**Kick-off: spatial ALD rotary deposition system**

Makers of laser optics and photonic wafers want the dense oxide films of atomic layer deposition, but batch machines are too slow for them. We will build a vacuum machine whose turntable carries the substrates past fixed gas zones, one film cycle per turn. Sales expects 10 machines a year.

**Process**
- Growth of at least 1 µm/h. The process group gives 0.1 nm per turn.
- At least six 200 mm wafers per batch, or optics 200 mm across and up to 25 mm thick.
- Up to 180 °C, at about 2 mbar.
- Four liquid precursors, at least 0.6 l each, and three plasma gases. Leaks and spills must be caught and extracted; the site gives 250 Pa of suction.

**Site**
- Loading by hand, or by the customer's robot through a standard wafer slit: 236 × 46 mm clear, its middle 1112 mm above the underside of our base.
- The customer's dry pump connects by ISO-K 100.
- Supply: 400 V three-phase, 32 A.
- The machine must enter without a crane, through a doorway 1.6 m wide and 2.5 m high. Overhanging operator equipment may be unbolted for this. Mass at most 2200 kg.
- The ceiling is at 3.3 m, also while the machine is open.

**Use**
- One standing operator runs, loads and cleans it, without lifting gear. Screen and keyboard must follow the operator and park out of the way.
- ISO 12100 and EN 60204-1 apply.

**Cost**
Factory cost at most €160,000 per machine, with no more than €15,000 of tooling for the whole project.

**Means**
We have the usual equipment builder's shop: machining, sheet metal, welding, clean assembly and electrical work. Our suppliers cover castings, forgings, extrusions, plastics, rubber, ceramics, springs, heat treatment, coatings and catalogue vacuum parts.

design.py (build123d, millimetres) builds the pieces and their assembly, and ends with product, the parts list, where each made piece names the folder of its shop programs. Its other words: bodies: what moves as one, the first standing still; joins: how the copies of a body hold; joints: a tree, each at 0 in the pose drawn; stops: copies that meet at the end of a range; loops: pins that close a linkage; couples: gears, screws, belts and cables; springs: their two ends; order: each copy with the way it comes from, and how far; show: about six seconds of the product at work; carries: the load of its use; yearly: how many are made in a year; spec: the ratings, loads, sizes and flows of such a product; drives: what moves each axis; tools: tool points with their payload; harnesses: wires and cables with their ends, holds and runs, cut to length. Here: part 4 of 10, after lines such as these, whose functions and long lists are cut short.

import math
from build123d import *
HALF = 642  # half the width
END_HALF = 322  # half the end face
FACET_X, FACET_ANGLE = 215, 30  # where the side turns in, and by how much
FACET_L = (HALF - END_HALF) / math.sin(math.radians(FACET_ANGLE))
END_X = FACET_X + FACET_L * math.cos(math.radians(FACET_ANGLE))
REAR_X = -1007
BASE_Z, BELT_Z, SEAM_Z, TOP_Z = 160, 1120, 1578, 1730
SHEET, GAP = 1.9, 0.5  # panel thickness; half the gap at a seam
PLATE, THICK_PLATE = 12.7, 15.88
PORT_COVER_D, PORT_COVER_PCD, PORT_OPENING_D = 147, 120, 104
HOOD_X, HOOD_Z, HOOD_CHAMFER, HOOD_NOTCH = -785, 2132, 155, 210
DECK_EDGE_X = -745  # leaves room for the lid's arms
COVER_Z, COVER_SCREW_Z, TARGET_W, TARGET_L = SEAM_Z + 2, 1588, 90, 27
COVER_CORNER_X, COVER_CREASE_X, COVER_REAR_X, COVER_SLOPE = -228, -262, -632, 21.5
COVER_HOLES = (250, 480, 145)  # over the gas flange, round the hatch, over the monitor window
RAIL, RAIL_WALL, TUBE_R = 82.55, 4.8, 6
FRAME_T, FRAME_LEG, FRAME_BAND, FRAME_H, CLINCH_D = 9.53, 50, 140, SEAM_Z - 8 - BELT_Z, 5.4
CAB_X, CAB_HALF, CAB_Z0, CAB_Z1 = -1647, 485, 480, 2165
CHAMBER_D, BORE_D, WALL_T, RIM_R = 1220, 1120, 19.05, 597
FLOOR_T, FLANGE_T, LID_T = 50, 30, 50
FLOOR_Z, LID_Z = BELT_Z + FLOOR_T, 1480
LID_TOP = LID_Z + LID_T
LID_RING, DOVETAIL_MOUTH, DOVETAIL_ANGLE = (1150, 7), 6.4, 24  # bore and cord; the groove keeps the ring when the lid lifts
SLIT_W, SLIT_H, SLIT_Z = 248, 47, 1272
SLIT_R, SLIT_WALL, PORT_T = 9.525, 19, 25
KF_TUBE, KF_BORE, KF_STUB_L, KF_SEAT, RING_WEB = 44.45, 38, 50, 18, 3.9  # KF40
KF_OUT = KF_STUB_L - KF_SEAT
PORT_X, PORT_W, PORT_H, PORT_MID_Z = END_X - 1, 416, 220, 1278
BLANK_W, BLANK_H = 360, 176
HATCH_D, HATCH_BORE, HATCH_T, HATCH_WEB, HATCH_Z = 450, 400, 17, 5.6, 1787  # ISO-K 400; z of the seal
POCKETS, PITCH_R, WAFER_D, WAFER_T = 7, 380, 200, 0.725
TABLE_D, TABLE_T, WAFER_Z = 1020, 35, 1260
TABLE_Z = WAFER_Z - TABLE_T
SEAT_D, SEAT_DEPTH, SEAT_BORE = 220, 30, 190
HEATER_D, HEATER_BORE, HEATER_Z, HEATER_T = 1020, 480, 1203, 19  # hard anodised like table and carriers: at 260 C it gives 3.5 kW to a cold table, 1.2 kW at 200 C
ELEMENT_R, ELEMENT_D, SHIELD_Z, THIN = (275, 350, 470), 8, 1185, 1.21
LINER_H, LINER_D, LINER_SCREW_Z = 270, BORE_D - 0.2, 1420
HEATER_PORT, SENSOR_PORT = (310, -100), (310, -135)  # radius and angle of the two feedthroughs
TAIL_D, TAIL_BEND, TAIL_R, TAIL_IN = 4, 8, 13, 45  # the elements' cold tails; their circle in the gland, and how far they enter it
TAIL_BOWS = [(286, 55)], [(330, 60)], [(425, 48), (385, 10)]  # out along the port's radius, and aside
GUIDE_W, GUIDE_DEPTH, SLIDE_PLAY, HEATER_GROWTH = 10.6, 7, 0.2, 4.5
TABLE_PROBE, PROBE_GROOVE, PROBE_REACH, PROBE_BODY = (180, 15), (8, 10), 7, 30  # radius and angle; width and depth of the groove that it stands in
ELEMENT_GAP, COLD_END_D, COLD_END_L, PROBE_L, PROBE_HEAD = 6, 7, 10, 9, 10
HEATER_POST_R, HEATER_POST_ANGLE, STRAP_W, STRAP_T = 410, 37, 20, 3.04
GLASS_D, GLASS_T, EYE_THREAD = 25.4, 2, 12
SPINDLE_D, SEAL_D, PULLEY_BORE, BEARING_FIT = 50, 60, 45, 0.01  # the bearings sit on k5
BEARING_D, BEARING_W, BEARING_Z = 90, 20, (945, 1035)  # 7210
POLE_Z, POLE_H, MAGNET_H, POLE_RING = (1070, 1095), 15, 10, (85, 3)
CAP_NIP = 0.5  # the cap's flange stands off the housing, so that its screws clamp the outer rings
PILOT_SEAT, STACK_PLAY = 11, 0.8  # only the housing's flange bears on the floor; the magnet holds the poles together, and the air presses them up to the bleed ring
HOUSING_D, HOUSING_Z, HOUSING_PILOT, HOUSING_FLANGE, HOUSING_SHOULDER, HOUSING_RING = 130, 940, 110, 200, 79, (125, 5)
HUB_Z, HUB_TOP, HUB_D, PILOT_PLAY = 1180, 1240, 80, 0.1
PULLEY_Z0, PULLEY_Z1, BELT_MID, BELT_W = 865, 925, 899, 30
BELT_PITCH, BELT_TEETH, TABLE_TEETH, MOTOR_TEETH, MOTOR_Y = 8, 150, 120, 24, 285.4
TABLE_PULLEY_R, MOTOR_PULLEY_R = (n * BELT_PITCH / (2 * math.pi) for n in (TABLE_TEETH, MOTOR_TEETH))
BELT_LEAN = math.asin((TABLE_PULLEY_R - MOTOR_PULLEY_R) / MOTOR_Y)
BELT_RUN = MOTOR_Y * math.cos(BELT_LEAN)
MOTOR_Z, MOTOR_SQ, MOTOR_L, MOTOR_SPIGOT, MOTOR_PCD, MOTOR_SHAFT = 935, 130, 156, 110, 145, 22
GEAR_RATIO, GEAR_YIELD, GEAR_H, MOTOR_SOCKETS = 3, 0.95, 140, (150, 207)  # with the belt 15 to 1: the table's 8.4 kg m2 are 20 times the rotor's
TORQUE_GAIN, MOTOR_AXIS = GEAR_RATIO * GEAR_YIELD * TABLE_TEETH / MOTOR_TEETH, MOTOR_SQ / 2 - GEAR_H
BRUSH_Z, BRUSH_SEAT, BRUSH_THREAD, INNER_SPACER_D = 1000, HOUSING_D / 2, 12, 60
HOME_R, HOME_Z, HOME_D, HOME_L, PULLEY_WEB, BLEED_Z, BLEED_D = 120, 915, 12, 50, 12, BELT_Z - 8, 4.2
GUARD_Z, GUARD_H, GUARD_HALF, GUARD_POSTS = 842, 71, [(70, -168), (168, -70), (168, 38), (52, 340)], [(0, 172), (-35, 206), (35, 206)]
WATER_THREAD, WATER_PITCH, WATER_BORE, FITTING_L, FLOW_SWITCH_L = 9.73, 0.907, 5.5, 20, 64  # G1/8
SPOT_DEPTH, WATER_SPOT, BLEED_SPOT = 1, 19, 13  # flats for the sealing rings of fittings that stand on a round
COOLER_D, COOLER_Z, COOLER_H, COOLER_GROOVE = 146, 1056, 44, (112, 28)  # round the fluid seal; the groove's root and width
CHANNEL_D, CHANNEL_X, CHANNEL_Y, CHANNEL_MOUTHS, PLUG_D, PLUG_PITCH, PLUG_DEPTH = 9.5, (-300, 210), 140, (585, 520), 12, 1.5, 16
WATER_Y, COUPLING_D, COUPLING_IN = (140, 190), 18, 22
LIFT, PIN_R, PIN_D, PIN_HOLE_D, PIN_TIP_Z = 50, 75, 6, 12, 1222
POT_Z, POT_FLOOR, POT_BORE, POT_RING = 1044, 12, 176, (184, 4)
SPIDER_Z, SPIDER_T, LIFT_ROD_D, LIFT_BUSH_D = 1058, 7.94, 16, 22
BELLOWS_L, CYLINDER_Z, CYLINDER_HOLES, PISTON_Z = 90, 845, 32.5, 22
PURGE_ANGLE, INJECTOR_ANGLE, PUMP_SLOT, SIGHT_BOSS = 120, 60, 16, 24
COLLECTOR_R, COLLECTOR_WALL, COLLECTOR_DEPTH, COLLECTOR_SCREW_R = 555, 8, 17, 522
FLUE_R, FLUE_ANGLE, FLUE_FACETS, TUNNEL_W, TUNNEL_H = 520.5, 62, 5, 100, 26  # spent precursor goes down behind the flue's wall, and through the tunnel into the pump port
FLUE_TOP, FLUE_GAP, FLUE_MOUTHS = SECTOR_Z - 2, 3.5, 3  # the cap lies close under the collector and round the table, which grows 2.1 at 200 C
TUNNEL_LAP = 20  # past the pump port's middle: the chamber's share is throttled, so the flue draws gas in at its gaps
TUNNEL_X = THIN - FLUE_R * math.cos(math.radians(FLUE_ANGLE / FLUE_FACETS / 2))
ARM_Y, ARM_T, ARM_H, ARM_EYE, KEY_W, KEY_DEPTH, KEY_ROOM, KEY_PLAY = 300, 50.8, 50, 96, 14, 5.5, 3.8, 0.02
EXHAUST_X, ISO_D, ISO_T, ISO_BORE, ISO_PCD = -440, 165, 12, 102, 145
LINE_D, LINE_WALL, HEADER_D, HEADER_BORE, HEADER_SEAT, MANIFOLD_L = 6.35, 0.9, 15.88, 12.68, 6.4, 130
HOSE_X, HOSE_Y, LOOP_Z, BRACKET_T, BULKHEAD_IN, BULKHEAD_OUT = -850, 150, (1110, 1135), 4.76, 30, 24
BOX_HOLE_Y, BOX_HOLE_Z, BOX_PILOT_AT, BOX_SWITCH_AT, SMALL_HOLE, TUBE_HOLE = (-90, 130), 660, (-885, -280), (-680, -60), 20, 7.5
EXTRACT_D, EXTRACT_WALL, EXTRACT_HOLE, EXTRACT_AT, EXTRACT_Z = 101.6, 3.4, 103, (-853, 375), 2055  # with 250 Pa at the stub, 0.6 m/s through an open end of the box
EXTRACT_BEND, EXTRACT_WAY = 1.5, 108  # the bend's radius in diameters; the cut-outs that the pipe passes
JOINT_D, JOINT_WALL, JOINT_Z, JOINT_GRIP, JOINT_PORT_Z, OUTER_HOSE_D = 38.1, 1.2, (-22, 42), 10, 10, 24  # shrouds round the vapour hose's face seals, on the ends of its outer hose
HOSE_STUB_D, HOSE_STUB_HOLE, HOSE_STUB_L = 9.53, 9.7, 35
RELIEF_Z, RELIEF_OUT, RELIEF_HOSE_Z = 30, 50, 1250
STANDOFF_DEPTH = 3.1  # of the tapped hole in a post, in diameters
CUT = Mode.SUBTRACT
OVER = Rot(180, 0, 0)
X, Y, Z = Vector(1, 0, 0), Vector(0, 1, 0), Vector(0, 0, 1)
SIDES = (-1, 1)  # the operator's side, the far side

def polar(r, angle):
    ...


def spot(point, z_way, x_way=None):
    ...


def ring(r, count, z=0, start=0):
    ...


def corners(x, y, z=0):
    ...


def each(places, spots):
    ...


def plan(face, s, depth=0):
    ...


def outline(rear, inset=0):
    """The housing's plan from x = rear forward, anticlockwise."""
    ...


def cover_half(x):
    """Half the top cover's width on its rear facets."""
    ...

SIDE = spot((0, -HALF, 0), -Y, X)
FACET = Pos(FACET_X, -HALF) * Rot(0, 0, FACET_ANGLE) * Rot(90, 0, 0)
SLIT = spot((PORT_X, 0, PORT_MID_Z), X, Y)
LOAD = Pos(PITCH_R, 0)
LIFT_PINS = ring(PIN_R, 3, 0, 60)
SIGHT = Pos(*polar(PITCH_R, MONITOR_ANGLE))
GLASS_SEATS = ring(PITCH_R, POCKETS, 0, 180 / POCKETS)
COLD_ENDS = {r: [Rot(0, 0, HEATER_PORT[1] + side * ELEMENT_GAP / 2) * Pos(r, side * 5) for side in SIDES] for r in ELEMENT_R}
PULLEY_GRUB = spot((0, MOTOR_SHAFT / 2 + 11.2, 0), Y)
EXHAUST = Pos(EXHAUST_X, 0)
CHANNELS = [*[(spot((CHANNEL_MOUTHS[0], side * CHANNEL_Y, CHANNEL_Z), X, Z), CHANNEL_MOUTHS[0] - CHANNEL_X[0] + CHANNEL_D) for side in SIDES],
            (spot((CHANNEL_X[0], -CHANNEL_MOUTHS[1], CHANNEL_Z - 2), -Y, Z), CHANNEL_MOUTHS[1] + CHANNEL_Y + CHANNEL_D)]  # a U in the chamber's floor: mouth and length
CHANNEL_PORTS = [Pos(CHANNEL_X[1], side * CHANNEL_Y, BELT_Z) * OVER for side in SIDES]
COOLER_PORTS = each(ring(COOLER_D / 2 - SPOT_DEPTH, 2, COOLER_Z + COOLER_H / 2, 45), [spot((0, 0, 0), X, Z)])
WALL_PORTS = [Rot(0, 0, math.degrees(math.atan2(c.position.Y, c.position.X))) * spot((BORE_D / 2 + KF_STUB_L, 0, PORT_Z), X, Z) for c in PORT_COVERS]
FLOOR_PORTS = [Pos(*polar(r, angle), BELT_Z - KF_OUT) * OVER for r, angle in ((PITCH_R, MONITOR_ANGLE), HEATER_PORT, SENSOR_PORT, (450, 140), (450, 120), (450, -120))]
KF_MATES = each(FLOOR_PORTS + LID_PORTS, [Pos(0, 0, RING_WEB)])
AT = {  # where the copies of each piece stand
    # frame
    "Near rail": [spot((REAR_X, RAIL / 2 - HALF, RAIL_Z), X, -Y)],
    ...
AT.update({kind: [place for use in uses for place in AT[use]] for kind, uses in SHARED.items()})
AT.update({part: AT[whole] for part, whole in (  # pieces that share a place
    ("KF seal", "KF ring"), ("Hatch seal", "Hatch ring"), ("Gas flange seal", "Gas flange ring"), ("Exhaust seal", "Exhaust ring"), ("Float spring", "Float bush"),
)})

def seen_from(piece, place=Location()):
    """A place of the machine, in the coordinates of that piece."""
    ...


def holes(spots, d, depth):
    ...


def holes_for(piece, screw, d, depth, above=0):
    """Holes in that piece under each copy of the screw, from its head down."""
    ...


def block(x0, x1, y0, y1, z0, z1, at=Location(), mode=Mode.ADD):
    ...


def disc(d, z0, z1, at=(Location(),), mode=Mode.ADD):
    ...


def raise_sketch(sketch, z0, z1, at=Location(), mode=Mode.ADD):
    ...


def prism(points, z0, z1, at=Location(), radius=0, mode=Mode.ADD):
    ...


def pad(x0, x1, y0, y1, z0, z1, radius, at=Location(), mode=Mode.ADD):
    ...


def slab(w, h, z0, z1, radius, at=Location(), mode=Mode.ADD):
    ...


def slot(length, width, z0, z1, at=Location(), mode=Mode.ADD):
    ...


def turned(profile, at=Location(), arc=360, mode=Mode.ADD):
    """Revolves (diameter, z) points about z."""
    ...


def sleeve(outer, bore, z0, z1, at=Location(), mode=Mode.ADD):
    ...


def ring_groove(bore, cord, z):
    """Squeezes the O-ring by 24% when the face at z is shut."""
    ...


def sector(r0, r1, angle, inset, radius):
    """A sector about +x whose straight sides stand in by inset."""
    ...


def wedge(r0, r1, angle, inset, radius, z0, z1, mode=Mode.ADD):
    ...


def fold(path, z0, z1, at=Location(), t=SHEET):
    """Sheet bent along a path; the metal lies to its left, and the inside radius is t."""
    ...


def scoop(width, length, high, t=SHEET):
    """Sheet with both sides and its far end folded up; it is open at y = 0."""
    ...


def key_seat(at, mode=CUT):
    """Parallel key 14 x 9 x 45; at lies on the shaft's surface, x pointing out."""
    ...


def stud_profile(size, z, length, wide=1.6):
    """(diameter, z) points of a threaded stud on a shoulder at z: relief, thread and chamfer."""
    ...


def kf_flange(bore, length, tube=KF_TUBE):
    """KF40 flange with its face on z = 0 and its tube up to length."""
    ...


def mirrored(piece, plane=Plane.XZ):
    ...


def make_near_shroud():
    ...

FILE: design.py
def make_far_shroud():
    with BuildPart() as part:
        add(mirrored(make_near_shroud()))
        holes_for("Far shroud", "Small grommet", SMALL_HOLE, 0, SHEET)  # for the rod of the lid's bolt
    return part.part


def make_facet_shroud():
    with BuildPart() as part:
        block(2 * GAP, FACET_L - 3 * GAP, GAP, SEAM_Z - BELT_Z, 0, SHEET)
        holes_for("Facet shroud", "Shroud screw", 5.5, SHEET)
        holes_for("Facet shroud", "Port cover", PORT_OPENING_D, SHEET)
        holes_for("Facet shroud", "Port cover screw", 5, 5)
    return part.part


def make_end_shroud():
    with BuildPart() as part:
        block(2 * GAP - END_HALF, END_HALF - 2 * GAP, GAP, SEAM_Z - BELT_Z, 0, SHEET)
        slab(PORT_W + 8, PORT_H + 8, -5, 5, 5, seen_from("End shroud", SLIT), CUT)
        holes_for("End shroud", "Shroud screw", 5.5, SHEET)
        holes_for("End shroud", "Lid switch screw", 5.5, SHEET)
    return part.part


def make_lid_switch():
    with BuildPart() as part:
        slab(186, 30, -25, 0, 3)
        holes_for("Lid switch", "Lid switch screw", 5, 16)
    return part.part


def make_port_cover():
    with BuildPart() as part:
        disc(PORT_COVER_D, 0, SHEET)
        holes_for("Port cover", "Port cover screw", 4.5, SHEET)
    return part.part


def make_deck():
    with BuildPart() as part:
        tip = COVER_CORNER_X - 20
        near = [(REAR_X + 3, SHEET - HALF), (tip, SHEET - HALF), (tip, -cover_half(tip)), (DECK_EDGE_X, -cover_half(DECK_EDGE_X))]
        prism(near + [(x, -y) for x, y in near[::-1]], SEAM_Z - SHEET, SEAM_Z, seen_from("Deck"))
        pad(REAR_X - 20, HOOD_X - 28, -440, 440, SEAM_Z - SHEET, SEAM_Z, 10, seen_from("Deck"), CUT)  # for mast, actuator and gas lines
        disc(EXTRACT_WAY, SEAM_Z - SHEET, SEAM_Z, [seen_from("Deck", Pos(*EXTRACT_AT))], CUT)
        slab(40, JOINT_D + 20, SEAM_Z - SHEET, SEAM_Z, 10, seen_from("Deck", Pos(DECK_EDGE_X, HOSE_Y)), CUT)  # for the vapour hose's shroud with the lid open
        holes_for("Deck", "Deck screw", 4.5, SHEET)
        holes_for("Deck", "Hood nut", CLINCH_D, SHEET)
    return part.part


def make_hood():
    with BuildPart() as part:
        high, deep = HOOD_Z - SEAM_Z, REAR_X - HOOD_X
        fold([(-26, 0), (0, 0), (0, high - HOOD_CHAMFER), (-HOOD_CHAMFER, high), (deep + SHEET, high), (deep + SHEET, CAB_Z1 - SEAM_Z)], SHEET - HALF, HALF - SHEET, Plane.XZ.location)
        for span in (-HALF, -CAB_HALF), (-HOOD_NOTCH / 2, HOOD_NOTCH / 2), (CAB_HALF, HALF):  # leaves two upstands against the cabinet
            block(deep, deep + 2 * SHEET + GAP, *span, high - SHEET, CAB_Z1 - SEAM_Z, mode=CUT)
        disc(EXTRACT_WAY, 0, SHEET, [seen_from("Hood", Pos(*EXTRACT_AT, SEAM_Z))], CUT)  # the foot clears the extract pipe
        holes_for("Hood", "Hood screw", 4.5, SHEET)
    return part.part


def make_hood_rib():
    with BuildPart() as part:
        high, deep, nick = HOOD_Z - SEAM_Z - SHEET, REAR_X - HOOD_X + SHEET, SHEET * math.tan(math.pi / 8)
        prism([(deep, SHEET), (-SHEET, SHEET), (-SHEET, high + SHEET - HOOD_CHAMFER - nick), (-HOOD_CHAMFER - nick, high), (deep, high)], 0, 4.76, radius=5)
        prism([(deep + 42, 40), (-40, 40), (-40, high - HOOD_CHAMFER - 15), (deep + 42, high - 32)], 0, 4.76, radius=8, mode=CUT)
        holes_for("Hood rib", "Cheek screw", 5, 8)
    return part.part


def make_near_cheek():
    with BuildPart() as part:
        fold([(REAR_X - SHEET, -CAB_HALF - 6), (REAR_X - SHEET, -HALF), (HOOD_X, -HALF)], SEAM_Z + GAP, HOOD_Z, seen_from("Near cheek"))
        prism([(HOOD_X, HOOD_Z - HOOD_CHAMFER), (HOOD_X, HOOD_Z), (HOOD_X - HOOD_CHAMFER, HOOD_Z)], -SHEET, 0, seen_from("Near cheek", SIDE), mode=CUT)
        holes_for("Near cheek", "Cheek screw", 5.5, SHEET)
    return part.part


def make_far_cheek():
    return mirrored(make_near_cheek())


# ---------------------------------------------------------------- top cover

def make_cover_top():
    with BuildPart() as part:
        drop = (COVER_CREASE_X - COVER_REAR_X) * math.tan(math.radians(COVER_SLOPE))
        fold([(END_X, 0), (COVER_CREASE_X, 0), (COVER_REAR_X, -drop)], -HALF, HALF, Plane.XZ.location)
        wide, run = cover_half(COVER_CREASE_X), -drop / math.sin(math.radians(COVER_SLOPE))
        prism([(COVER_REAR_X - 5, -wide), (COVER_CREASE_X + 1, -wide), *outline(COVER_CORNER_X), (COVER_CREASE_X + 1, wide), (COVER_REAR_X - 5, wide)], -drop - 10, 1, mode=Mode.INTERSECT)
        for side in SIDES:
            prism([(-1, side * wide), (run, side * wide), (run, side * cover_half(COVER_REAR_X))][::side], -5, 5, Pos(COVER_CREASE_X, 0) * Rot(0, -COVER_SLOPE, 0), mode=CUT)
        for d, place in zip(COVER_HOLES, (Location(), LOAD, SIGHT)):
            disc(d, -SHEET, 0, [place], CUT)
    return part.part


def make_front_skirt():
    with BuildPart() as part:
        x, y = plan(FACET, 2 * GAP)
        fold([(x, y), (END_X, -END_HALF), (END_X, END_HALF), (x, -y)], COVER_Z, TOP_Z - SHEET, seen_from("Front skirt"))
        root = COVER_Z + 3 * SHEET  # a tab folds in over the lid's switch, 8 away
        block(END_X - SHEET, END_X, -TARGET_W / 2 - 2, TARGET_W / 2 + 2, COVER_Z, root, seen_from("Front skirt"), CUT)
        fold([(END_X - TARGET_L, COVER_Z), (END_X, COVER_Z), (END_X, root)], -TARGET_W / 2, TARGET_W / 2, seen_from("Front skirt", Plane.XZ.location))
        holes_for("Front skirt", "Cover screw", 5.5, 3)
    return part.part


def make_near_skirt():
    with BuildPart() as part:
        rear = COVER_REAR_X + 10
        fold([(rear, -cover_half(rear)), (COVER_CORNER_X, -HALF), (FACET_X - GAP, -HALF)], COVER_Z, TOP_Z - SHEET, seen_from("Near skirt"))
        fall = math.degrees(math.atan(math.tan(math.radians(COVER_SLOPE)) * math.cos(math.radians(FACET_ANGLE))))
        crease = Pos(COVER_CREASE_X + SHEET * math.tan(math.radians(COVER_SLOPE / 2)), -cover_half(COVER_CREASE_X), TOP_Z - SHEET)
        block(-600, 0, -5, 5, 0, 300, seen_from("Near skirt", crease * Rot(0, 0, -FACET_ANGLE) * Rot(0, -fall, 0)), CUT)
        holes_for("Near skirt", "Cover screw", 5.5, 3)
    return part.part


def make_far_skirt():
    return mirrored(make_near_skirt())


def make_cover_ring():
    with BuildPart() as part:
        prism(outline(-150, SHEET), 0, PLATE, radius=TUBE_R)
        disc(1060, 0, PLATE, mode=CUT)
        disc(HATCH_D + 70, 0, PLATE, [LOAD], CUT)
        holes_for("Cover ring", "Cover ring screw", 11, PLATE)
        holes_for("Cover ring", "Cover screw", 5, 17)
        pad(END_X - TARGET_L - 3, END_X + 10, -TARGET_W / 2 - 3, TARGET_W / 2 + 3, 0, PLATE, 3, mode=CUT)
    return part.part


def make_cover_post():
    with BuildPart() as part:
        sleeve(25.4, 11, 0, COVER_SCREW_Z - PLATE / 2 - LID_TOP)
    return part.part

# ---------------------------------------------------------------- chamber

def make_chamber_floor():
    with BuildPart() as part:
        turned([(HOUSING_PILOT, 0), (CHAMBER_D, 0), (CHAMBER_D, FLOOR_T), (SEAL_D + 4, FLOOR_T), (SEAL_D + 4, PILOT_SEAT), (HOUSING_PILOT, PILOT_SEAT)])
        disc(ISO_BORE, 0, FLOOR_T, [EXHAUST], CUT)  # ISO-F 100
        disc(PIN_D + 2.5, 0, FLOOR_T, each([LOAD], LIFT_PINS), CUT)
        ports = [seen_from("Chamber floor", port) for port in FLOOR_PORTS]
        holes(ports, KF_TUBE + 0.05, KF_STUB_L)
        holes(ports, KF_BORE, KF_OUT + FLOOR_T)
        holes_for("Chamber floor", "Chamber bolt", 11, FLOOR_T)
        holes_for("Chamber floor", "Spindle bolt", 10, 46)
        holes_for("Chamber floor", "Lift pot screw", 8, 32)
        holes_for("Chamber floor", "Exhaust screw", 8, 40)
        holes_for("Chamber floor", "Heater screw", 6, 50)
        holes_for("Chamber floor", "Earth screw", 6, 16)
        holes_for("Chamber floor", "Table probe", 8, 16)
        holes_for("Chamber floor", "Table probe", 5, FLOOR_T)
        for mouth, length in CHANNELS:
            turned([(0, -length), (CHANNEL_D, -length), (CHANNEL_D, -PLUG_DEPTH), (PLUG_D, -PLUG_DEPTH), (PLUG_D, 0), (18, 0), (18, 20), (0, 20)], seen_from("Chamber floor", mouth), mode=CUT)
        water = [seen_from("Chamber floor", port) for port in CHANNEL_PORTS]
        holes(water, WATER_THREAD, 12)
        holes(water, WATER_BORE, FLOOR_T / 2)
        holes_for("Chamber floor", "Motor post", 10, 0, BELT_Z - MOTOR_Z + 24)
    return part.part


def make_chamber_wall():
    with BuildPart() as part:
        sleeve(BORE_D + 2 * WALL_T, BORE_D, 0, LID_Z - FLANGE_T - FLOOR_Z, Rot(0, 0, 180))
        slab(SLIT_W, SLIT_H, 0, CHAMBER_D, SLIT_R, spot((0, 0, SLIT_Z - FLOOR_Z), X, Y), CUT)
        holes([seen_from("Chamber wall", port) for port in WALL_PORTS], KF_TUBE + 0.05, KF_STUB_L + 5)
        holes_for("Chamber wall", "Liner screw", 6, 14)  # blind
    return part.part


def make_chamber_flange():
    with BuildPart() as part:
        sleeve(CHAMBER_D, BORE_D, 0, FLANGE_T)
        depth = 0.76 * LID_RING[1]
        with BuildSketch(Plane.XZ) as groove:
            with Locations((sum(LID_RING) / 2 + 0.6, FLANGE_T - depth / 2)):  # the ring hugs the inner flank
                Trapezoid(DOVETAIL_MOUTH + 2 * depth * math.tan(math.radians(DOVETAIL_ANGLE)), depth, 90 - DOVETAIL_ANGLE)
            chamfer(groove.vertices().group_by(Axis.Y)[0], 0.6)
        revolve(axis=Axis.Z, mode=CUT)
        holes_for("Chamber flange", "Lid dowel", 11.97, 10, 30)
        disc(EYE_THREAD, 0, FLANGE_T, ring(RIM_R, 4, 0, 45), CUT)  # for eye bolts
    return part.part


def make_slit_port():
    with BuildPart() as part:
        middle = Pos(0, SLIT_Z - PORT_MID_Z)
        slab(PORT_W, PORT_H, -PORT_T, 0, 5)
        slab(SLIT_W, SLIT_H, -PORT_T, 0, SLIT_R, middle, CUT)  # slit 200
        with BuildSketch(mode=Mode.PRIVATE) as groove:
            RectangleRounded(SLIT_W + 36.5, SLIT_H + 36.5, 28.25)
            RectangleRounded(SLIT_W + 23.5, SLIT_H + 23.5, 21.75, mode=CUT)
        raise_sketch(groove.sketch, -3.8, 0, middle, CUT)
        holes_for("Slit port", "Slit screw", 8, 40)
    return part.part


def make_slit_channel():
    with BuildPart() as part:
        block(BORE_D / 2 - PORT_X - 20, -PORT_T, -SLIT_W / 2 - SLIT_WALL, SLIT_W / 2 + SLIT_WALL, -SLIT_R - SLIT_WALL, SLIT_H / 2 - SLIT_R)
        disc(BORE_D + 2 * WALL_T, -SLIT_H, SLIT_H, [Pos(-PORT_X, 0) * Rot(0, 0, 180)], CUT)
        slab(SLIT_W, SLIT_H, -PORT_X, 0, SLIT_R, spot((0, 0, SLIT_H / 2 - SLIT_R), X, Y), CUT)
    return part.part


def make_slit_seal():
    with BuildPart() as part:
        slab(SLIT_W + 35, SLIT_H + 35, -3.8, 1.2, 27.5)
        slab(SLIT_W + 25, SLIT_H + 25, -3.8, 1.2, 22.5, mode=CUT)
        fillet(part.edges().filter_by(Plane.XY), 2.4)
    return part.part


def make_slit_blank():
    with BuildPart() as part:
        slab(BLANK_W, BLANK_H, 0, PLATE, 8)
    return part.part


def make_slit_claw():
    with BuildPart() as part:
        prism([(0.5, 0), (20, 0), (20, PLATE + 7), (-6, PLATE + 7), (-9, PLATE + 4), (-9, PLATE), (0.5, PLATE)], -13, 13, Plane.XZ.location)
        holes_for("Slit claw", "Slit screw", 9, PLATE + 7)
    return part.part


def make_liner():
    with BuildPart() as part:
        turned([(LINER_D - 2 * THIN, 0), (LINER_D, 0), (LINER_D, LINER_H), (LINER_D - 2 * THIN, LINER_H)], Rot(0, 0, 180.1), 359.8)
        slab(SLIT_W + 10, SLIT_H + 10, 0, CHAMBER_D, 10, spot((0, 0, SLIT_Z - FLOOR_Z), X, Y), CUT)
        holes([seen_from("Liner", port) for port in WALL_PORTS], KF_BORE + 2, KF_STUB_L + 10)
        holes_for("Liner", "Liner screw", 7.5, 2 * THIN, THIN)
    return part.part


def make_flue_wall():
    with BuildPart() as part:
        angles, liner = [FLUE_ANGLE * (k / FLUE_FACETS - 0.5) for k in range(FLUE_FACETS + 1)], LINER_D / 2 - THIN
        fold([polar(liner, angles[0]), *[polar(FLUE_R, angle) for angle in angles], polar(liner, angles[-1])], 0, FLUE_TOP - BRACKET_T - FLOOR_Z, t=THIN)
        block(0, liner, 5 - TUNNEL_W / 2, TUNNEL_W / 2 - 5, 0, TUNNEL_H - 2, mode=CUT)
    return part.part


def make_flue_cap():
    with BuildPart() as part:
        wedge(TABLE_D / 2 + FLUE_GAP, LINER_D / 2 - THIN, FLUE_ANGLE, -2, 1, 0, BRACKET_T)
        step = INJECTOR_ANGLE / FLUE_MOUTHS
        for k in range(FLUE_MOUTHS):
            raise_sketch(sector(FLUE_R + 1, COLLECTOR_R - COLLECTOR_WALL, step, 4, 5), 0, BRACKET_T, Rot(0, 0, step * (k - (FLUE_MOUTHS - 1) / 2)), CUT)
    return part.part


def make_flue_tunnel():
    with BuildPart() as part:
        scoop(TUNNEL_W, EXHAUST_X + TUNNEL_LAP - TUNNEL_X, TUNNEL_H, THIN)  # takes three quarters of the pump port: the two gases first meet on their way down into the trap
    return part.part


def make_kf_stub():
    with BuildPart() as part:
        kf_flange(KF_BORE, KF_STUB_L)
    return part.part


def make_centring_ring(lip, bore, web, seat):
    with BuildPart() as part:
        Cylinder(lip / 2, web + 4.1)
        Cylinder(seat / 2, web)
        Cylinder(bore / 2, web + 4.1, mode=CUT)
    return part.part


def make_centring_seal(seat, wide, web):
    with BuildPart() as part:
        with BuildSketch(Plane.XZ):
            with Locations(((seat + wide) / 2, 0)):
                RectangleRounded(wide, web, 0.4 * web)  # as squeezed
        revolve(axis=Axis.Z)
    return part.part


def make_kf_clamp_jaw():
    with BuildPart() as part:
        Cylinder(35, 16)
        block(27, 49, -9, 9, -8, 8)  # lug
        block(-50, 50, -40, 1, -8, 8, mode=CUT)
        disc(10, 0, 8, [Pos(-41, 0)])  # hinge
        prism([(-44, 2), (-31, 2), (-31, 14)], 0, 8)
        turned([(0, -8), (47, -8), (47, -6.04), (57, -4.7), (57, 4.7), (47, 6.04), (47, 8), (0, 8)], mode=CUT)
        disc(6, 0, 9, [spot((43, 0, 0), Y, X)], CUT)
    return part.part


def make_kf_clamp():
    with BuildPart() as part:
        add(make_kf_clamp_jaw())
        swing = spot((43, 0, 0), Y, X)
        disc(6, -9, 25, [swing])
        disc(11, 9, 17, [swing])
        block(-1.5, 1.5, -13, 13, 13, 23, swing)  # wing nut
    return part.part


KF_BLANK_OD = 55  # flange's outside diameter
KF_BLANK_TH = 3  # flange's thickness at the rim
KF_BLANK_REC = 41.2  # recess for the centering ring or gasket
KF_BLANK_RD = 2.5  # depth of the recess
KF_BLANK_BEVEL = 0.268  # rise of a KF flange's back, tan 15 deg; 0 on others
KF_BLANK_GROOVE = 0  # 1: claw groove in the back
KF_BLANK_N = 0  # bolt holes
KF_BLANK_HOLE = 0  # bolt hole
KF_BLANK_PCD = 0  # bolt circle
KF_BLANK_KNIFE = 0  # knife edge's circle, 0 on elastomer-sealed flanges
KF_BLANK_TUBE = 44.5  # tube, outside
KF_BLANK_BORE = 40  # clear bore


def kf_blank_helper(long, bore):  # a flange with its face on z = 0 and its tube up to long
    back = KF_BLANK_TH + KF_BLANK_BEVEL * (KF_BLANK_OD - KF_BLANK_TUBE) / 2
    with BuildPart() as port:
        with BuildSketch(Plane.XZ):
            Polygon((bore / 2, KF_BLANK_RD), (KF_BLANK_REC / 2, KF_BLANK_RD), (KF_BLANK_REC / 2, 0), (KF_BLANK_OD / 2, 0), (KF_BLANK_OD / 2, KF_BLANK_TH), (KF_BLANK_TUBE / 2, back), (KF_BLANK_TUBE / 2, long), (bore / 2, long), align=None)
            if KF_BLANK_KNIFE:
                Polygon((KF_BLANK_KNIFE / 2, 0.65), (KF_BLANK_KNIFE / 2 + 1.5, KF_BLANK_RD + 0.1), (KF_BLANK_KNIFE / 2 - 0.3, KF_BLANK_RD + 0.1), align=None)
            if KF_BLANK_GROOVE:
                Polygon((KF_BLANK_OD / 2 - 7.5, 10), (KF_BLANK_OD / 2 - 2.5, 10), (KF_BLANK_OD / 2 - 2.5, 13), (KF_BLANK_OD / 2 - 7.5, 13), align=None, mode=Mode.SUBTRACT)
        revolve(axis=Axis.Z)
        if KF_BLANK_N:
            with PolarLocations(KF_BLANK_PCD / 2, KF_BLANK_N, 180 / KF_BLANK_N):
                Cylinder(KF_BLANK_HOLE / 2, 3 * KF_BLANK_TH, mode=Mode.SUBTRACT)
    return port.part


def make_kf_blank_flange():
    top = KF_BLANK_TH + KF_BLANK_BEVEL * (KF_BLANK_OD - KF_BLANK_TUBE) / 2 + 0.5
    with BuildPart() as flange:
        add(kf_blank_helper(top, KF_BLANK_BORE))
        with Locations((0, 0, KF_BLANK_RD)):
            Cylinder(KF_BLANK_BORE / 2 + 0.1, top - KF_BLANK_RD, align=(Align.CENTER, Align.CENTER, Align.MIN))
    return flange.part


def make_monitor_window():
    with BuildPart() as part:
        kf_flange(0, 24)
        turned([(0, 24), (30, 24), (30, 62), (9, 66), (9, 78), (0, 78)])
    return part.part


def make_heater_feedthrough():
    with BuildPart() as part:
        kf_flange(0, 30)
        disc(50, 30, 70)  # terminal head, in the air
        disc(23, 70, 92)  # socket M23
        disc(TAIL_D, 0, TAIL_IN, ring(TAIL_R, 6, 0, 30 - HEATER_PORT[1]), CUT)
    return part.part


def make_thermocouple_feedthrough():
    with BuildPart() as part:
        kf_flange(0, 30)
        slab(18, 20, 30, 52, 2)
        disc(1.6, -30, 10, corners(8, 10))
    return part.part


def make_plasma_feedthrough():
    with BuildPart() as part:
        kf_flange(0, 26)
        disc(16, 26, 58)
        disc(10, -100, 10)  # alumina covers the conductor as far as its insulated lead
    return part.part


def make_capacitance_gauge():
    with BuildPart() as part:
        kf_flange(0, 12)
        turned([(0, 12), (12.7, 12), (12.7, 40), (82, 40), (82, 150), (0, 150)])
        slab(40, 14, 150, 158, 3)
    return part.part


def make_pirani_gauge():
    with BuildPart() as part:
        kf_flange(0, 12)
        disc(20, 12, 38)
        slab(42, 42, 38, 100, 6)
    return part.part


def make_vent_valve():
    with BuildPart() as part:
        kf_flange(0, 30)
        slab(40, 40, 30, 62, 3)
        disc(32, 62, 104)
        disc(14.29, 20, 42, [spot((0, 0, 46), -X)])
    return part.part


def make_relief_valve():
    with BuildPart() as part:
        kf_flange(0, 16)  # opens before the 25 mbar that would lift the lid
        turned([(0, 16), (52, 16), (52, 42), (46, 45), (0, 45)])
        outlet = [spot((0, 0, RELIEF_Z), -X)]  # a hose leads from here to the extract pipe
        disc(HOSE_STUB_D, 0, RELIEF_OUT, outlet)
        disc(HOSE_STUB_D - 2 * LINE_WALL, 0, RELIEF_OUT, outlet, CUT)
    return part.part


# ---------------------------------------------------------------- heater and table

def make_heater_post():
    with BuildPart() as part:
        turned([(6.6, 0), (24, 0), (24, SHIELD_Z - FLOOR_Z), (16, SHIELD_Z - FLOOR_Z), (16, HEATER_Z - STRAP_T - FLOOR_Z), (6.6, HEATER_Z - STRAP_T - FLOOR_Z)])
    return part.part


def make_element_strap():
    with BuildPart() as part:
        pad(ELEMENT_R[0] - HEATER_POST_R - 12, ELEMENT_R[-1] - HEATER_POST_R + 12, -STRAP_W / 2, STRAP_W / 2, 0, STRAP_T, 5)  # keeps the elements in their grooves
        disc(6.6, 0, STRAP_T, mode=CUT)
    return part.part


def make_heat_shield():
    with BuildPart() as part:
        sleeve(HEATER_D, HUB_D + 20, 0, THIN)
        pad(-CHAMBER_D / 2, EXHAUST_X + ISO_BORE / 2 + 5, -TUNNEL_W / 2 - 6, TUNNEL_W / 2 + 6, 0, THIN, 20, mode=CUT)  # leaves the pump port open
        disc(8, 0, THIN, [Pos(*polar(*TABLE_PROBE))], CUT)
        holes_for("Heat shield", "Heater screw", 18.5, 40)  # the hot sheet grows
        disc(16, 0, THIN, each([LOAD], LIFT_PINS) + [SIGHT], CUT)
        disc(KF_BORE, 0, THIN, [Pos(port.position.X, port.position.Y) for port in FLOOR_PORTS[1:3]], CUT)
    return part.part


def make_heater_plate():
    with BuildPart() as part:
        sleeve(HEATER_D, HEATER_BORE, 0, HEATER_T)
        for r in ELEMENT_R:
            sleeve(2 * r + ELEMENT_D - 0.06, 2 * r - ELEMENT_D + 0.06, 0, ELEMENT_D, mode=CUT)
        disc(14, 0, HEATER_T, each([LOAD], LIFT_PINS) + [SIGHT], CUT)
        disc(6, 0, PROBE_L + 3.5, [seen_from("Heater plate", probe) for probe in AT["Thermocouple"]], CUT)
        for head in AT["Heater screw"]:  # the plate lies on its straps; the screws' heads centre it and let it grow
            slot(GUIDE_W + 2 * HEATER_GROWTH, GUIDE_W, 0, GUIDE_DEPTH, seen_from("Heater plate", head), CUT)
    return part.part


def make_element(r):
    with BuildPart() as part:
        with BuildSketch(Plane.XZ.rotated((0, 0, HEATER_PORT[1] + ELEMENT_GAP / 2))):
            with Locations((r, 0)):
                RectangleRounded(ELEMENT_D, ELEMENT_D, 2.5)
        revolve(axis=Axis.Z, revolution_arc=360 - ELEMENT_GAP)
        disc(COLD_END_D, -ELEMENT_D / 2 - COLD_END_L, 0, COLD_ENDS[r])
        k, low = ELEMENT_R.index(r), HEATER_Z - COLD_END_L + 3
        for side, cold in zip(SIDES, COLD_ENDS[r]):  # mineral-insulated tails: the earthed sheath runs unbroken out into the air
            bow = [Vector(out, side * aside).rotate(Axis.Z, HEATER_PORT[1]) for out, aside in TAIL_BOWS[k]]
            hole = Vector(polar(*HEATER_PORT)) + Vector(polar(TAIL_R, HEATER_PORT[1] + side * (150 - 60 * k)))
            swept_tube("Inner element", TAIL_D, 0, TAIL_BEND, [point + Z * low for point in (cold.position, *bow, hole)] + [hole + Z * (KF_MATES[1].position.Z - TAIL_IN)])
    return part.part


def make_thermocouple():
    with BuildPart() as part:
        hexagon(10, -PROBE_HEAD, 0)
        disc(6, 0, PROBE_L)
    return part.part


def make_table_probe():
    with BuildPart() as part:
        disc(3, BELT_Z - TABLE_Z - PROBE_REACH, 0)
        disc(8, -10, 0)
        hexagon(14, 0, 8)
        disc(12, 8, PROBE_BODY)
    return part.part


def make_table():
    with BuildPart() as part:
        sleeve(TABLE_D, HUB_D, 0, TABLE_T)
        sleeve(2 * TABLE_PROBE[0] + PROBE_GROOVE[0], 2 * TABLE_PROBE[0] - PROBE_GROOVE[0], 0, PROBE_GROOVE[1], mode=CUT)  # closes round the tip of the table's thermocouple
        disc(SEAT_D, TABLE_T - SEAT_DEPTH, TABLE_T, ring(PITCH_R, POCKETS), CUT)
        disc(SEAT_BORE, 0, TABLE_T, ring(PITCH_R, POCKETS), CUT)
        disc(EYE_THREAD, 0, TABLE_T, ring(200, 3), CUT)  # for eye bolts
        disc(16, 0, TABLE_T, GLASS_SEATS, CUT)
        disc(GLASS_D + 0.3, TABLE_T - GLASS_T, TABLE_T, GLASS_SEATS, CUT)
        holes_for("Table", "Table lock washer", 9, TABLE_T)
        holes_for("Table", "Table lock washer", 15, 0, 10)
        holes_for("Table", "Carrier pin", 3.97, 0, 10)
    return part.part


def make_hub():
    with BuildPart() as part:
        seat, top = TABLE_Z - HUB_Z, HUB_TOP - HUB_Z
        turned([(SPINDLE_D + 0.02, 0), (HUB_D, 0), (HUB_D, seat - 18), (190, seat - 18), (190, seat), (HUB_D - PILOT_PLAY, seat), (HUB_D - PILOT_PLAY, top - 1), (HUB_D - 2, top), (SPINDLE_D + 0.02, top)])
        block(0, SPINDLE_D / 2 + KEY_ROOM, -(KEY_W + KEY_PLAY) / 2, (KEY_W + KEY_PLAY) / 2, 0, top, mode=CUT)
        holes_for("Hub", "Table lock washer", 8, 50)
    return part.part


def make_carrier():
    with BuildPart() as part:
        turned([(0, 18), (SEAT_BORE - 10, 18), (SEAT_BORE - 10, 0), (SEAT_D - 2.2, 0), (SEAT_D - 0.2, 1), (SEAT_D - 0.2, SEAT_DEPTH), (0, SEAT_DEPTH)])
        disc(WAFER_D + 1, SEAT_DEPTH - WAFER_T, SEAT_DEPTH, mode=CUT)  # wafer pocket 200
        disc(PIN_HOLE_D, 0, SEAT_DEPTH, LIFT_PINS, CUT)
        holes_for("Carrier", "Carrier pin", 4.2, 0, 12)
    return part.part


def make_wafer():
    with BuildPart() as part:
        disc(WAFER_D, 0, WAFER_T)
        block(0, 3, 0, 3, 0, WAFER_T, Pos(WAFER_D / 2 - 1, 0) * Rot(0, 0, -45), CUT)
    return part.part


def make_test_glass():
    with BuildPart() as part:
        disc(GLASS_D, 0, GLASS_T)
    return part.part


# ---------------------------------------------------------------- spindle and drive

def make_spindle_housing():
    with BuildPart() as part:
        face, seal, bearing = (z - HOUSING_Z for z in (BELT_Z, POLE_Z[0], BEARING_Z[1] + BEARING_W))
        turned([(BEARING_D + 2, 0), (HOUSING_D, 0), (HOUSING_D, face - 20), (HOUSING_FLANGE, face - 20), (HOUSING_FLANGE, face), (HOUSING_PILOT - PILOT_PLAY, face), (HOUSING_PILOT - PILOT_PLAY, face + 9),
                (HOUSING_PILOT - 2, face + 10), (BEARING_D + 2, face + 10), (BEARING_D, face + 8), (BEARING_D, seal), (HOUSING_SHOULDER, seal), (HOUSING_SHOULDER, bearing), (BEARING_D, bearing), (BEARING_D, 2)])
        ring_groove(*HOUSING_RING, face)
        water = COOLER_Z + COOLER_H / 2 - HOUSING_Z
        sleeve(HOUSING_D, COOLER_GROOVE[0], water - COOLER_GROOVE[1] / 2, water + COOLER_GROOVE[1] / 2, mode=CUT)
        holes_for("Spindle housing", "Earthing brush", BRUSH_THREAD, 22)
        holes_for("Spindle housing", "Spindle bolt", 11, 20)
        holes_for("Spindle housing", "Cap screw", 6, 30)
        holes_for("Spindle housing", "Bleed fitting", BLEED_D, HOUSING_FLANGE / 2)  # nitrogen bleed above the seal
        holes_for("Spindle housing", "Bleed fitting", 5, 8)
        holes_for("Spindle housing", "Bleed fitting", BLEED_SPOT, 0, 2 * SPOT_DEPTH)
    return part.part


def make_water_jacket():
    with BuildPart() as part:
        sleeve(COOLER_D, HOUSING_D + PILOT_PLAY, 0, COOLER_H)
        ports = [seen_from("Water jacket", port) for port in COOLER_PORTS]
        disc(WATER_SPOT, 0, 2 * SPOT_DEPTH, ports, CUT)
        holes(ports, WATER_THREAD, 10)
    return part.part


def make_water_fitting():
    with BuildPart() as part:
        hexagon(14, 0, 6)
        turned([(0, -6), (WATER_THREAD, -6), (WATER_THREAD, 0), (13.5, 0), (13.5, FITTING_L), (0, FITTING_L)])
        disc(WATER_BORE, -6, FITTING_L, mode=CUT)
    return part.part


def make_flow_switch():
    with BuildPart() as part:
        add(make_water_fitting())
        slab(24, 24, 10, FLOW_SWITCH_L - 14, 3)
        disc(13.5, 10, FLOW_SWITCH_L)
        disc(12, 0, 24, [spot((0, 0, FLOW_SWITCH_L / 2), -Y)])
        disc(WATER_BORE, -6, FLOW_SWITCH_L, mode=CUT)
    return part.part


def make_channel_plug():
    with BuildPart() as part:
        disc(PLUG_D, -10, 0)
        prism([polar(3.5, 60 * k) for k in range(6)], -5, 0, mode=CUT)
    return part.part


def make_water_coupling():
    with BuildPart() as part:
        hexagon(22, 0, 6)
        turned([(0, -COUPLING_IN), (13.5, -COUPLING_IN), (13.5, -16), (COUPLING_D, -16), (COUPLING_D, 0), (13.5, 0), (13.5, FITTING_L), (0, FITTING_L)])
        disc(WATER_BORE, -COUPLING_IN, FITTING_L, mode=CUT)
    return part.part


def make_spindle():
    with BuildPart() as part:
        steps = [(0, PULLEY_Z0 + 0.5), (PULLEY_BORE - 2, PULLEY_Z0 + 0.5), (PULLEY_BORE, PULLEY_Z0 + 1.5), (PULLEY_BORE, PULLEY_Z1), (SPINDLE_D, PULLEY_Z1), (SPINDLE_D, BEARING_Z[0]),
                 (SPINDLE_D + BEARING_FIT, BEARING_Z[0]), (SPINDLE_D + BEARING_FIT, BEARING_Z[1] + BEARING_W),
                 (SEAL_D, BEARING_Z[1] + BEARING_W), (SEAL_D, HUB_Z), (SPINDLE_D, HUB_Z), (SPINDLE_D, HUB_TOP - 1.5), (SPINDLE_D - 2, HUB_TOP - 0.5), (0, HUB_TOP - 0.5)]
        turned(steps, seen_from("Spindle", Rot(0, 0, 180)))
        sleeve(SEAL_D, SPINDLE_D - 2.3, BEARING_Z[0] - 2, BEARING_Z[0] + 1, seen_from("Spindle"), CUT)  # the thread's relief
        for key in AT["Spindle key"]:
            key_seat(seen_from("Spindle", key))
        holes_for("Spindle", "End lock washer", 12, 38)
    return part.part


def make_pole_piece():
    with BuildPart() as part:
        sleeve(BEARING_D - 0.04, SEAL_D + 0.2, 0, POLE_H)
        for k in range(4):
            sleeve(SEAL_D + 4, SEAL_D, 1 + 3.5 * k, 3.5 + 3.5 * k, mode=CUT)
        sleeve(BEARING_D, BEARING_D - 1.55 * POLE_RING[1], POLE_H / 2 - 2, POLE_H / 2 + 2, mode=CUT)
    return part.part


def make_seal_magnet():
    with BuildPart() as part:
        sleeve(BEARING_D - 0.2, 68, 0, MAGNET_H)
    return part.part


def make_bleed_ring():
    with BuildPart() as part:
        top, outside = BELT_Z + PILOT_SEAT - STACK_PLAY - POLE_Z[1] - POLE_H, BEARING_D - PILOT_PLAY  # shut in between the upper pole and the chamber's floor
        turned([(SEAL_D + 2, 0), (BEARING_D - 6, 0), (BEARING_D - 6, 5), (BEARING_D - 1, 5), (outside, 7), (outside, top), (SEAL_D + 2, top)])
        block(-BEARING_D, BEARING_D, -4, 4, 0, 2, mode=CUT)  # lets the nitrogen in to the shaft
    return part.part


def make_bearing_spacer():
    with BuildPart() as part:
        sleeve(BEARING_D - 0.1, 79, 0, BEARING_Z[1] - BEARING_Z[0] - BEARING_W)
        holes_for("Bearing spacer", "Earthing brush", 14, 30)
    return part.part


BALL_RACE_BORE = 50  # bore
BALL_RACE_OD = 90  # outside diameter
BALL_RACE_B = 20  # width
BALL_RACE_R = 1.1  # corner radius, smallest
BALL_RACE_BALL = 12.4  # ball diameter
BALL_RACE_N = 15  # balls


def make_ball_race_outer_ring():
    mean = (BALL_RACE_BORE + BALL_RACE_OD) / 4
    with BuildPart() as ring:
        with BuildSketch(Plane.XZ):  # a high shoulder at the back, relieved at the front
            Polygon((mean + 0.2 * BALL_RACE_BALL, 0), (BALL_RACE_OD / 2, 0), (BALL_RACE_OD / 2, BALL_RACE_B), (mean + 0.47 * BALL_RACE_BALL, BALL_RACE_B), (mean + 0.47 * BALL_RACE_BALL, BALL_RACE_B / 2), (mean + 0.2 * BALL_RACE_BALL, BALL_RACE_B / 2), align=None)
            with Locations((mean, BALL_RACE_B / 2)):
                Circle(0.52 * BALL_RACE_BALL, mode=Mode.SUBTRACT)
            with Locations(*[(mean - 0.28 * BALL_RACE_BALL, z) for z in (0.7, BALL_RACE_B - 0.7)]):  # seals
                Rectangle(0.8 * BALL_RACE_BALL, 0.8, align=(Align.MIN, Align.CENTER))
        revolve(axis=Axis.Z)
        chamfer(ring.edges().filter_by(GeomType.CIRCLE).group_by(SortBy.RADIUS)[-1], BALL_RACE_R)
    return ring.part


def make_ball_race_inner_ring():
    mean = (BALL_RACE_BORE + BALL_RACE_OD) / 4
    with BuildPart() as ring:
        with BuildSketch(Plane.XZ):
            Polygon((BALL_RACE_BORE / 2, 0), (mean - 0.3 * BALL_RACE_BALL, 0), (mean - 0.3 * BALL_RACE_BALL, BALL_RACE_B), (BALL_RACE_BORE / 2, BALL_RACE_B), align=None)
            with Locations((mean, BALL_RACE_B / 2)):  # the cage
                Rectangle(0.24 * BALL_RACE_BALL, 0.86 * BALL_RACE_B)
        revolve(axis=Axis.Z)
        chamfer(ring.edges().filter_by(GeomType.CIRCLE).group_by(SortBy.RADIUS)[0], BALL_RACE_R)
        with Locations((0, 0, BALL_RACE_B / 2)):
            with PolarLocations(mean, BALL_RACE_N):
                Sphere(BALL_RACE_BALL / 2)
    return ring.part


def make_inner_spacer():
    with BuildPart() as part:
        sleeve(INNER_SPACER_D, SPINDLE_D + 0.1, 0, BEARING_Z[1] - BEARING_Z[0] - BEARING_W)
    return part.part


def make_earthing_brush():
    with BuildPart() as part:
        tip = INNER_SPACER_D / 2 - BRUSH_SEAT  # runs on the inner spacer, and leads the plasma's current past the bearings
        turned([(0, tip), (6.3, tip), (6.3, tip + 3), (10, tip + 3), (10, -16), (BRUSH_THREAD, -16), (BRUSH_THREAD, 0), (13, 0), (13, 16), (0, 16)])
        hexagon(17, 0, 7)
    return part.part


def make_lock_nut():
    with BuildPart() as part:
        turned([(SPINDLE_D, 0), (63, 0), (63, 1), (70, 1), (70, 14), (SPINDLE_D, 14)])
        for notch in ring(35, 4, 0, 45):
            block(-2.5, 1, -3, 3, 0, 14, notch, CUT)
    return part.part


def make_bearing_cap():
    with BuildPart() as part:
        spigot = BEARING_Z[0] - HOUSING_Z + CAP_NIP
        turned([(79, -12), (HOUSING_D, -12), (HOUSING_D, 0), (BEARING_D - 0.1, 0), (BEARING_D - 0.1, spigot), (79, spigot)])
        holes_for("Bearing cap", "Cap screw", 6.6, 12)
    return part.part


def make_key():
    with BuildPart() as part:
        key_seat(Location(), Mode.ADD)
    return part.part


def make_thrust_washer():
    with BuildPart() as part:
        sleeve(69.85, 13, 0, 6)
    return part.part


def make_pulley(teeth, pitch_r, first, bore, key, key_way):
    with BuildPart() as part:
        tip = pitch_r - 0.686
        groove = [(0, -3.2), (-1.7, -2.7), (-3.4, -1.3), (-3.4, 1.3), (-1.7, 2.7), (0, 3.2)]
        rim = Wire.make_polygon([Vector(tip + r, s).rotate(Axis.Z, first + 360 * k / teeth) for k in range(teeth) for r, s in groove])
        raise_sketch(Face(rim), -BELT_W / 2 - 2, BELT_W / 2 + 2)
        for face in (Location(), OVER):
            if teeth > 60:  # a web; small pulleys have flanges
                sleeve(2 * tip - 28, HUB_D, PULLEY_WEB / 2, BELT_W, face, CUT)
            else:
                disc(2 * tip + 10, BELT_W / 2 + 2, BELT_W / 2 + 4, [face])
        if teeth > 60:
            disc(HUB_D, PULLEY_Z0 - BELT_MID, PULLEY_Z1 - BELT_MID)
            disc(8, -PULLEY_WEB / 2, PULLEY_WEB / 2, [Pos(0, HOME_R)], CUT)
        else:
            disc(10, -8, 12, [PULLEY_GRUB], CUT)
        Cylinder(bore / 2, 3 * BELT_W, mode=CUT)
        block(0, bore / 2 + 3.8, -key / 2, key / 2, -2 * BELT_W, 2 * BELT_W, Rot(0, 0, key_way), CUT)
    return part.part


def belt_point(s, out):
    """The point s along the belt from where it leaves the table's pulley, and out from its pitch line."""
    wrap = MOTOR_PULLEY_R * (math.pi - 2 * BELT_LEAN)
    if s < BELT_RUN:
        x, r, angle, straight = 0, TABLE_PULLEY_R, math.pi / 2 - BELT_LEAN, s
    elif s < 2 * BELT_RUN + wrap:
        round_it = min(s - BELT_RUN, wrap)
        x, r, angle, straight = MOTOR_Y, MOTOR_PULLEY_R, math.pi / 2 - BELT_LEAN - round_it / MOTOR_PULLEY_R, s - BELT_RUN - round_it
    else:
        x, r, angle, straight = 0, TABLE_PULLEY_R, BELT_LEAN - math.pi / 2 - (s - 2 * BELT_RUN - wrap) / TABLE_PULLEY_R, 0
    return x + (r + out) * math.cos(angle) + straight * math.sin(angle), (r + out) * math.sin(angle) - straight * math.cos(angle)


def make_belt():
    with BuildPart() as part:
        back, tooth = 1.554, [(-2.9, -0.686), (-2.2, -2.4), (-1, -3.85), (1, -3.85), (2.2, -2.4), (2.9, -0.686)]
        (x0, y0), (x1, y1) = belt_point(0, back), belt_point(BELT_RUN, back)
        with BuildSketch():
            with BuildLine():
                Line((x0, -y0), (x1, -y1))
                ThreePointArc((x1, -y1), (MOTOR_Y + MOTOR_PULLEY_R + back, 0), (x1, y1))
                Line((x1, y1), (x0, y0))
                ThreePointArc((x0, y0), (-TABLE_PULLEY_R - back, 0), (x0, -y0))
            make_face()
            Polygon(*[belt_point((k + 0.5) * BELT_PITCH + s, out) for k in range(BELT_TEETH) for s, out in tooth][::-1], align=None, mode=CUT)
        extrude(amount=BELT_W / 2, both=True)
    return part.part


def make_motor_case():
    with BuildPart() as part:
        half, across_it = MOTOR_SQ / 2, spot((0, 0, MOTOR_AXIS), Y, X)
        slab(MOTOR_SQ, MOTOR_SQ, -GEAR_H, 0, 8)  # gearhead
        disc(18, -GEAR_H, -12, ring(MOTOR_PCD / 2, 4, 0, 45), CUT)
        disc(9, -12, 0, ring(MOTOR_PCD / 2, 4, 0, 45), CUT)
        disc(MOTOR_SPIGOT, 0, 6)
        slab(MOTOR_SQ, MOTOR_SQ, half, half + MOTOR_L - 27, 12, across_it)
        slab(90, 90, half + MOTOR_L - 27, half + MOTOR_L, 8, across_it)  # encoder
        for y in MOTOR_SOCKETS:
            block(-half - 19.5, -45, -12, 12, y - 12, y + 12, across_it)
        disc(MOTOR_SHAFT + 0.2, -125, 6, mode=CUT)
    return part.part


def make_motor_shaft():
    with BuildPart() as part:
        disc(MOTOR_SHAFT, -117, 55)
        block(-4, 4, 3, MOTOR_SHAFT / 2 + 3.2, 15.5, 48.5)  # key
    return part.part


def make_motor_plate():
    with BuildPart() as part:
        half = [(18, HOME_R - MOTOR_Y - 16), (18, -95), (115, -95), (115, 95)]  # with a tongue for the home sensor
        prism(half + [(-x, y) for x, y in half[::-1]], 0, PLATE, radius=12)
        disc(HOME_D, 0, PLATE, [Pos(0, HOME_R - MOTOR_Y)], CUT)
        disc(MOTOR_SPIGOT, 0, PLATE, mode=CUT)
        holes_for("Motor plate", "Motor screw", 8, 30)
        holes_for("Motor plate", "Guard screw", 6, MOTOR_Z - GUARD_Z + SHEET)
        for screw in AT["Motor plate screw"]:  # slots to tighten the belt
            slot(27, 11, -PLATE, 0, seen_from("Motor plate", screw) * Rot(0, 0, 90), CUT)
    return part.part


def make_belt_guard():
    with BuildPart() as part:
        rim = [Vector(p) for p in GUARD_HALF + [(-x, y) for x, y in GUARD_HALF[::-1]]]
        with BuildSketch():
            Polygon(*rim, align=None)
            offset(amount=-2 * SHEET, kind=Kind.INTERSECTION)
        extrude(amount=SHEET)
        for a, b in zip(rim, rim[1:] + rim):
            fold([(-4 * SHEET, 0), (0, 0), (0, GUARD_H)], 4, (b - a).length - 4, spot(b, a - b, (b - a).cross(Z)))
        holes_for("Belt guard", "Guard screw", 6.6, SHEET)
    return part.part


def make_guard_post():
    return make_standoff(15.875, MOTOR_Z - PLATE - GUARD_Z, 6, 11)


def make_standoff(d, length, size, stud):
    with BuildPart() as part:
        turned([(0, 0), (d, 0), (d, length), *stud_profile(size, length, stud)])
        disc(size, 0, STANDOFF_DEPTH * size, mode=CUT)
        for flat in ring(round(0.43 * d), 2, length / 2):  # for a spanner
            block(0, d, -d, d, -8, 8, flat, CUT)
    return part.part


def make_motor_post():
    return make_standoff(25.4, BELT_Z - MOTOR_Z, 10, 18)


def make_home_sensor():
    with BuildPart() as part:
        turned([(0, 0), (HOME_D, 0), (HOME_D, HOME_L - 12), (10.5, HOME_L - 12), (10.5, HOME_L), (0, HOME_L)])
    return part.part


# ---------------------------------------------------------------- wafer lift

def make_lift_pot():
    with BuildPart() as part:
        top = BELT_Z - POT_Z
        turned([(LIFT_BUSH_D, 0), (190, 0), (190, top - 12), (230, top - 12), (230, top), (POT_BORE, top), (POT_BORE, POT_FLOOR), (LIFT_BUSH_D, POT_FLOOR)])
        ring_groove(*POT_RING, top)
        holes_for("Lift pot", "Lift pot screw", 9, 12)
        holes_for("Lift pot", "Lift post", 6, 0, POT_Z - CYLINDER_Z + 9)
    return part.part
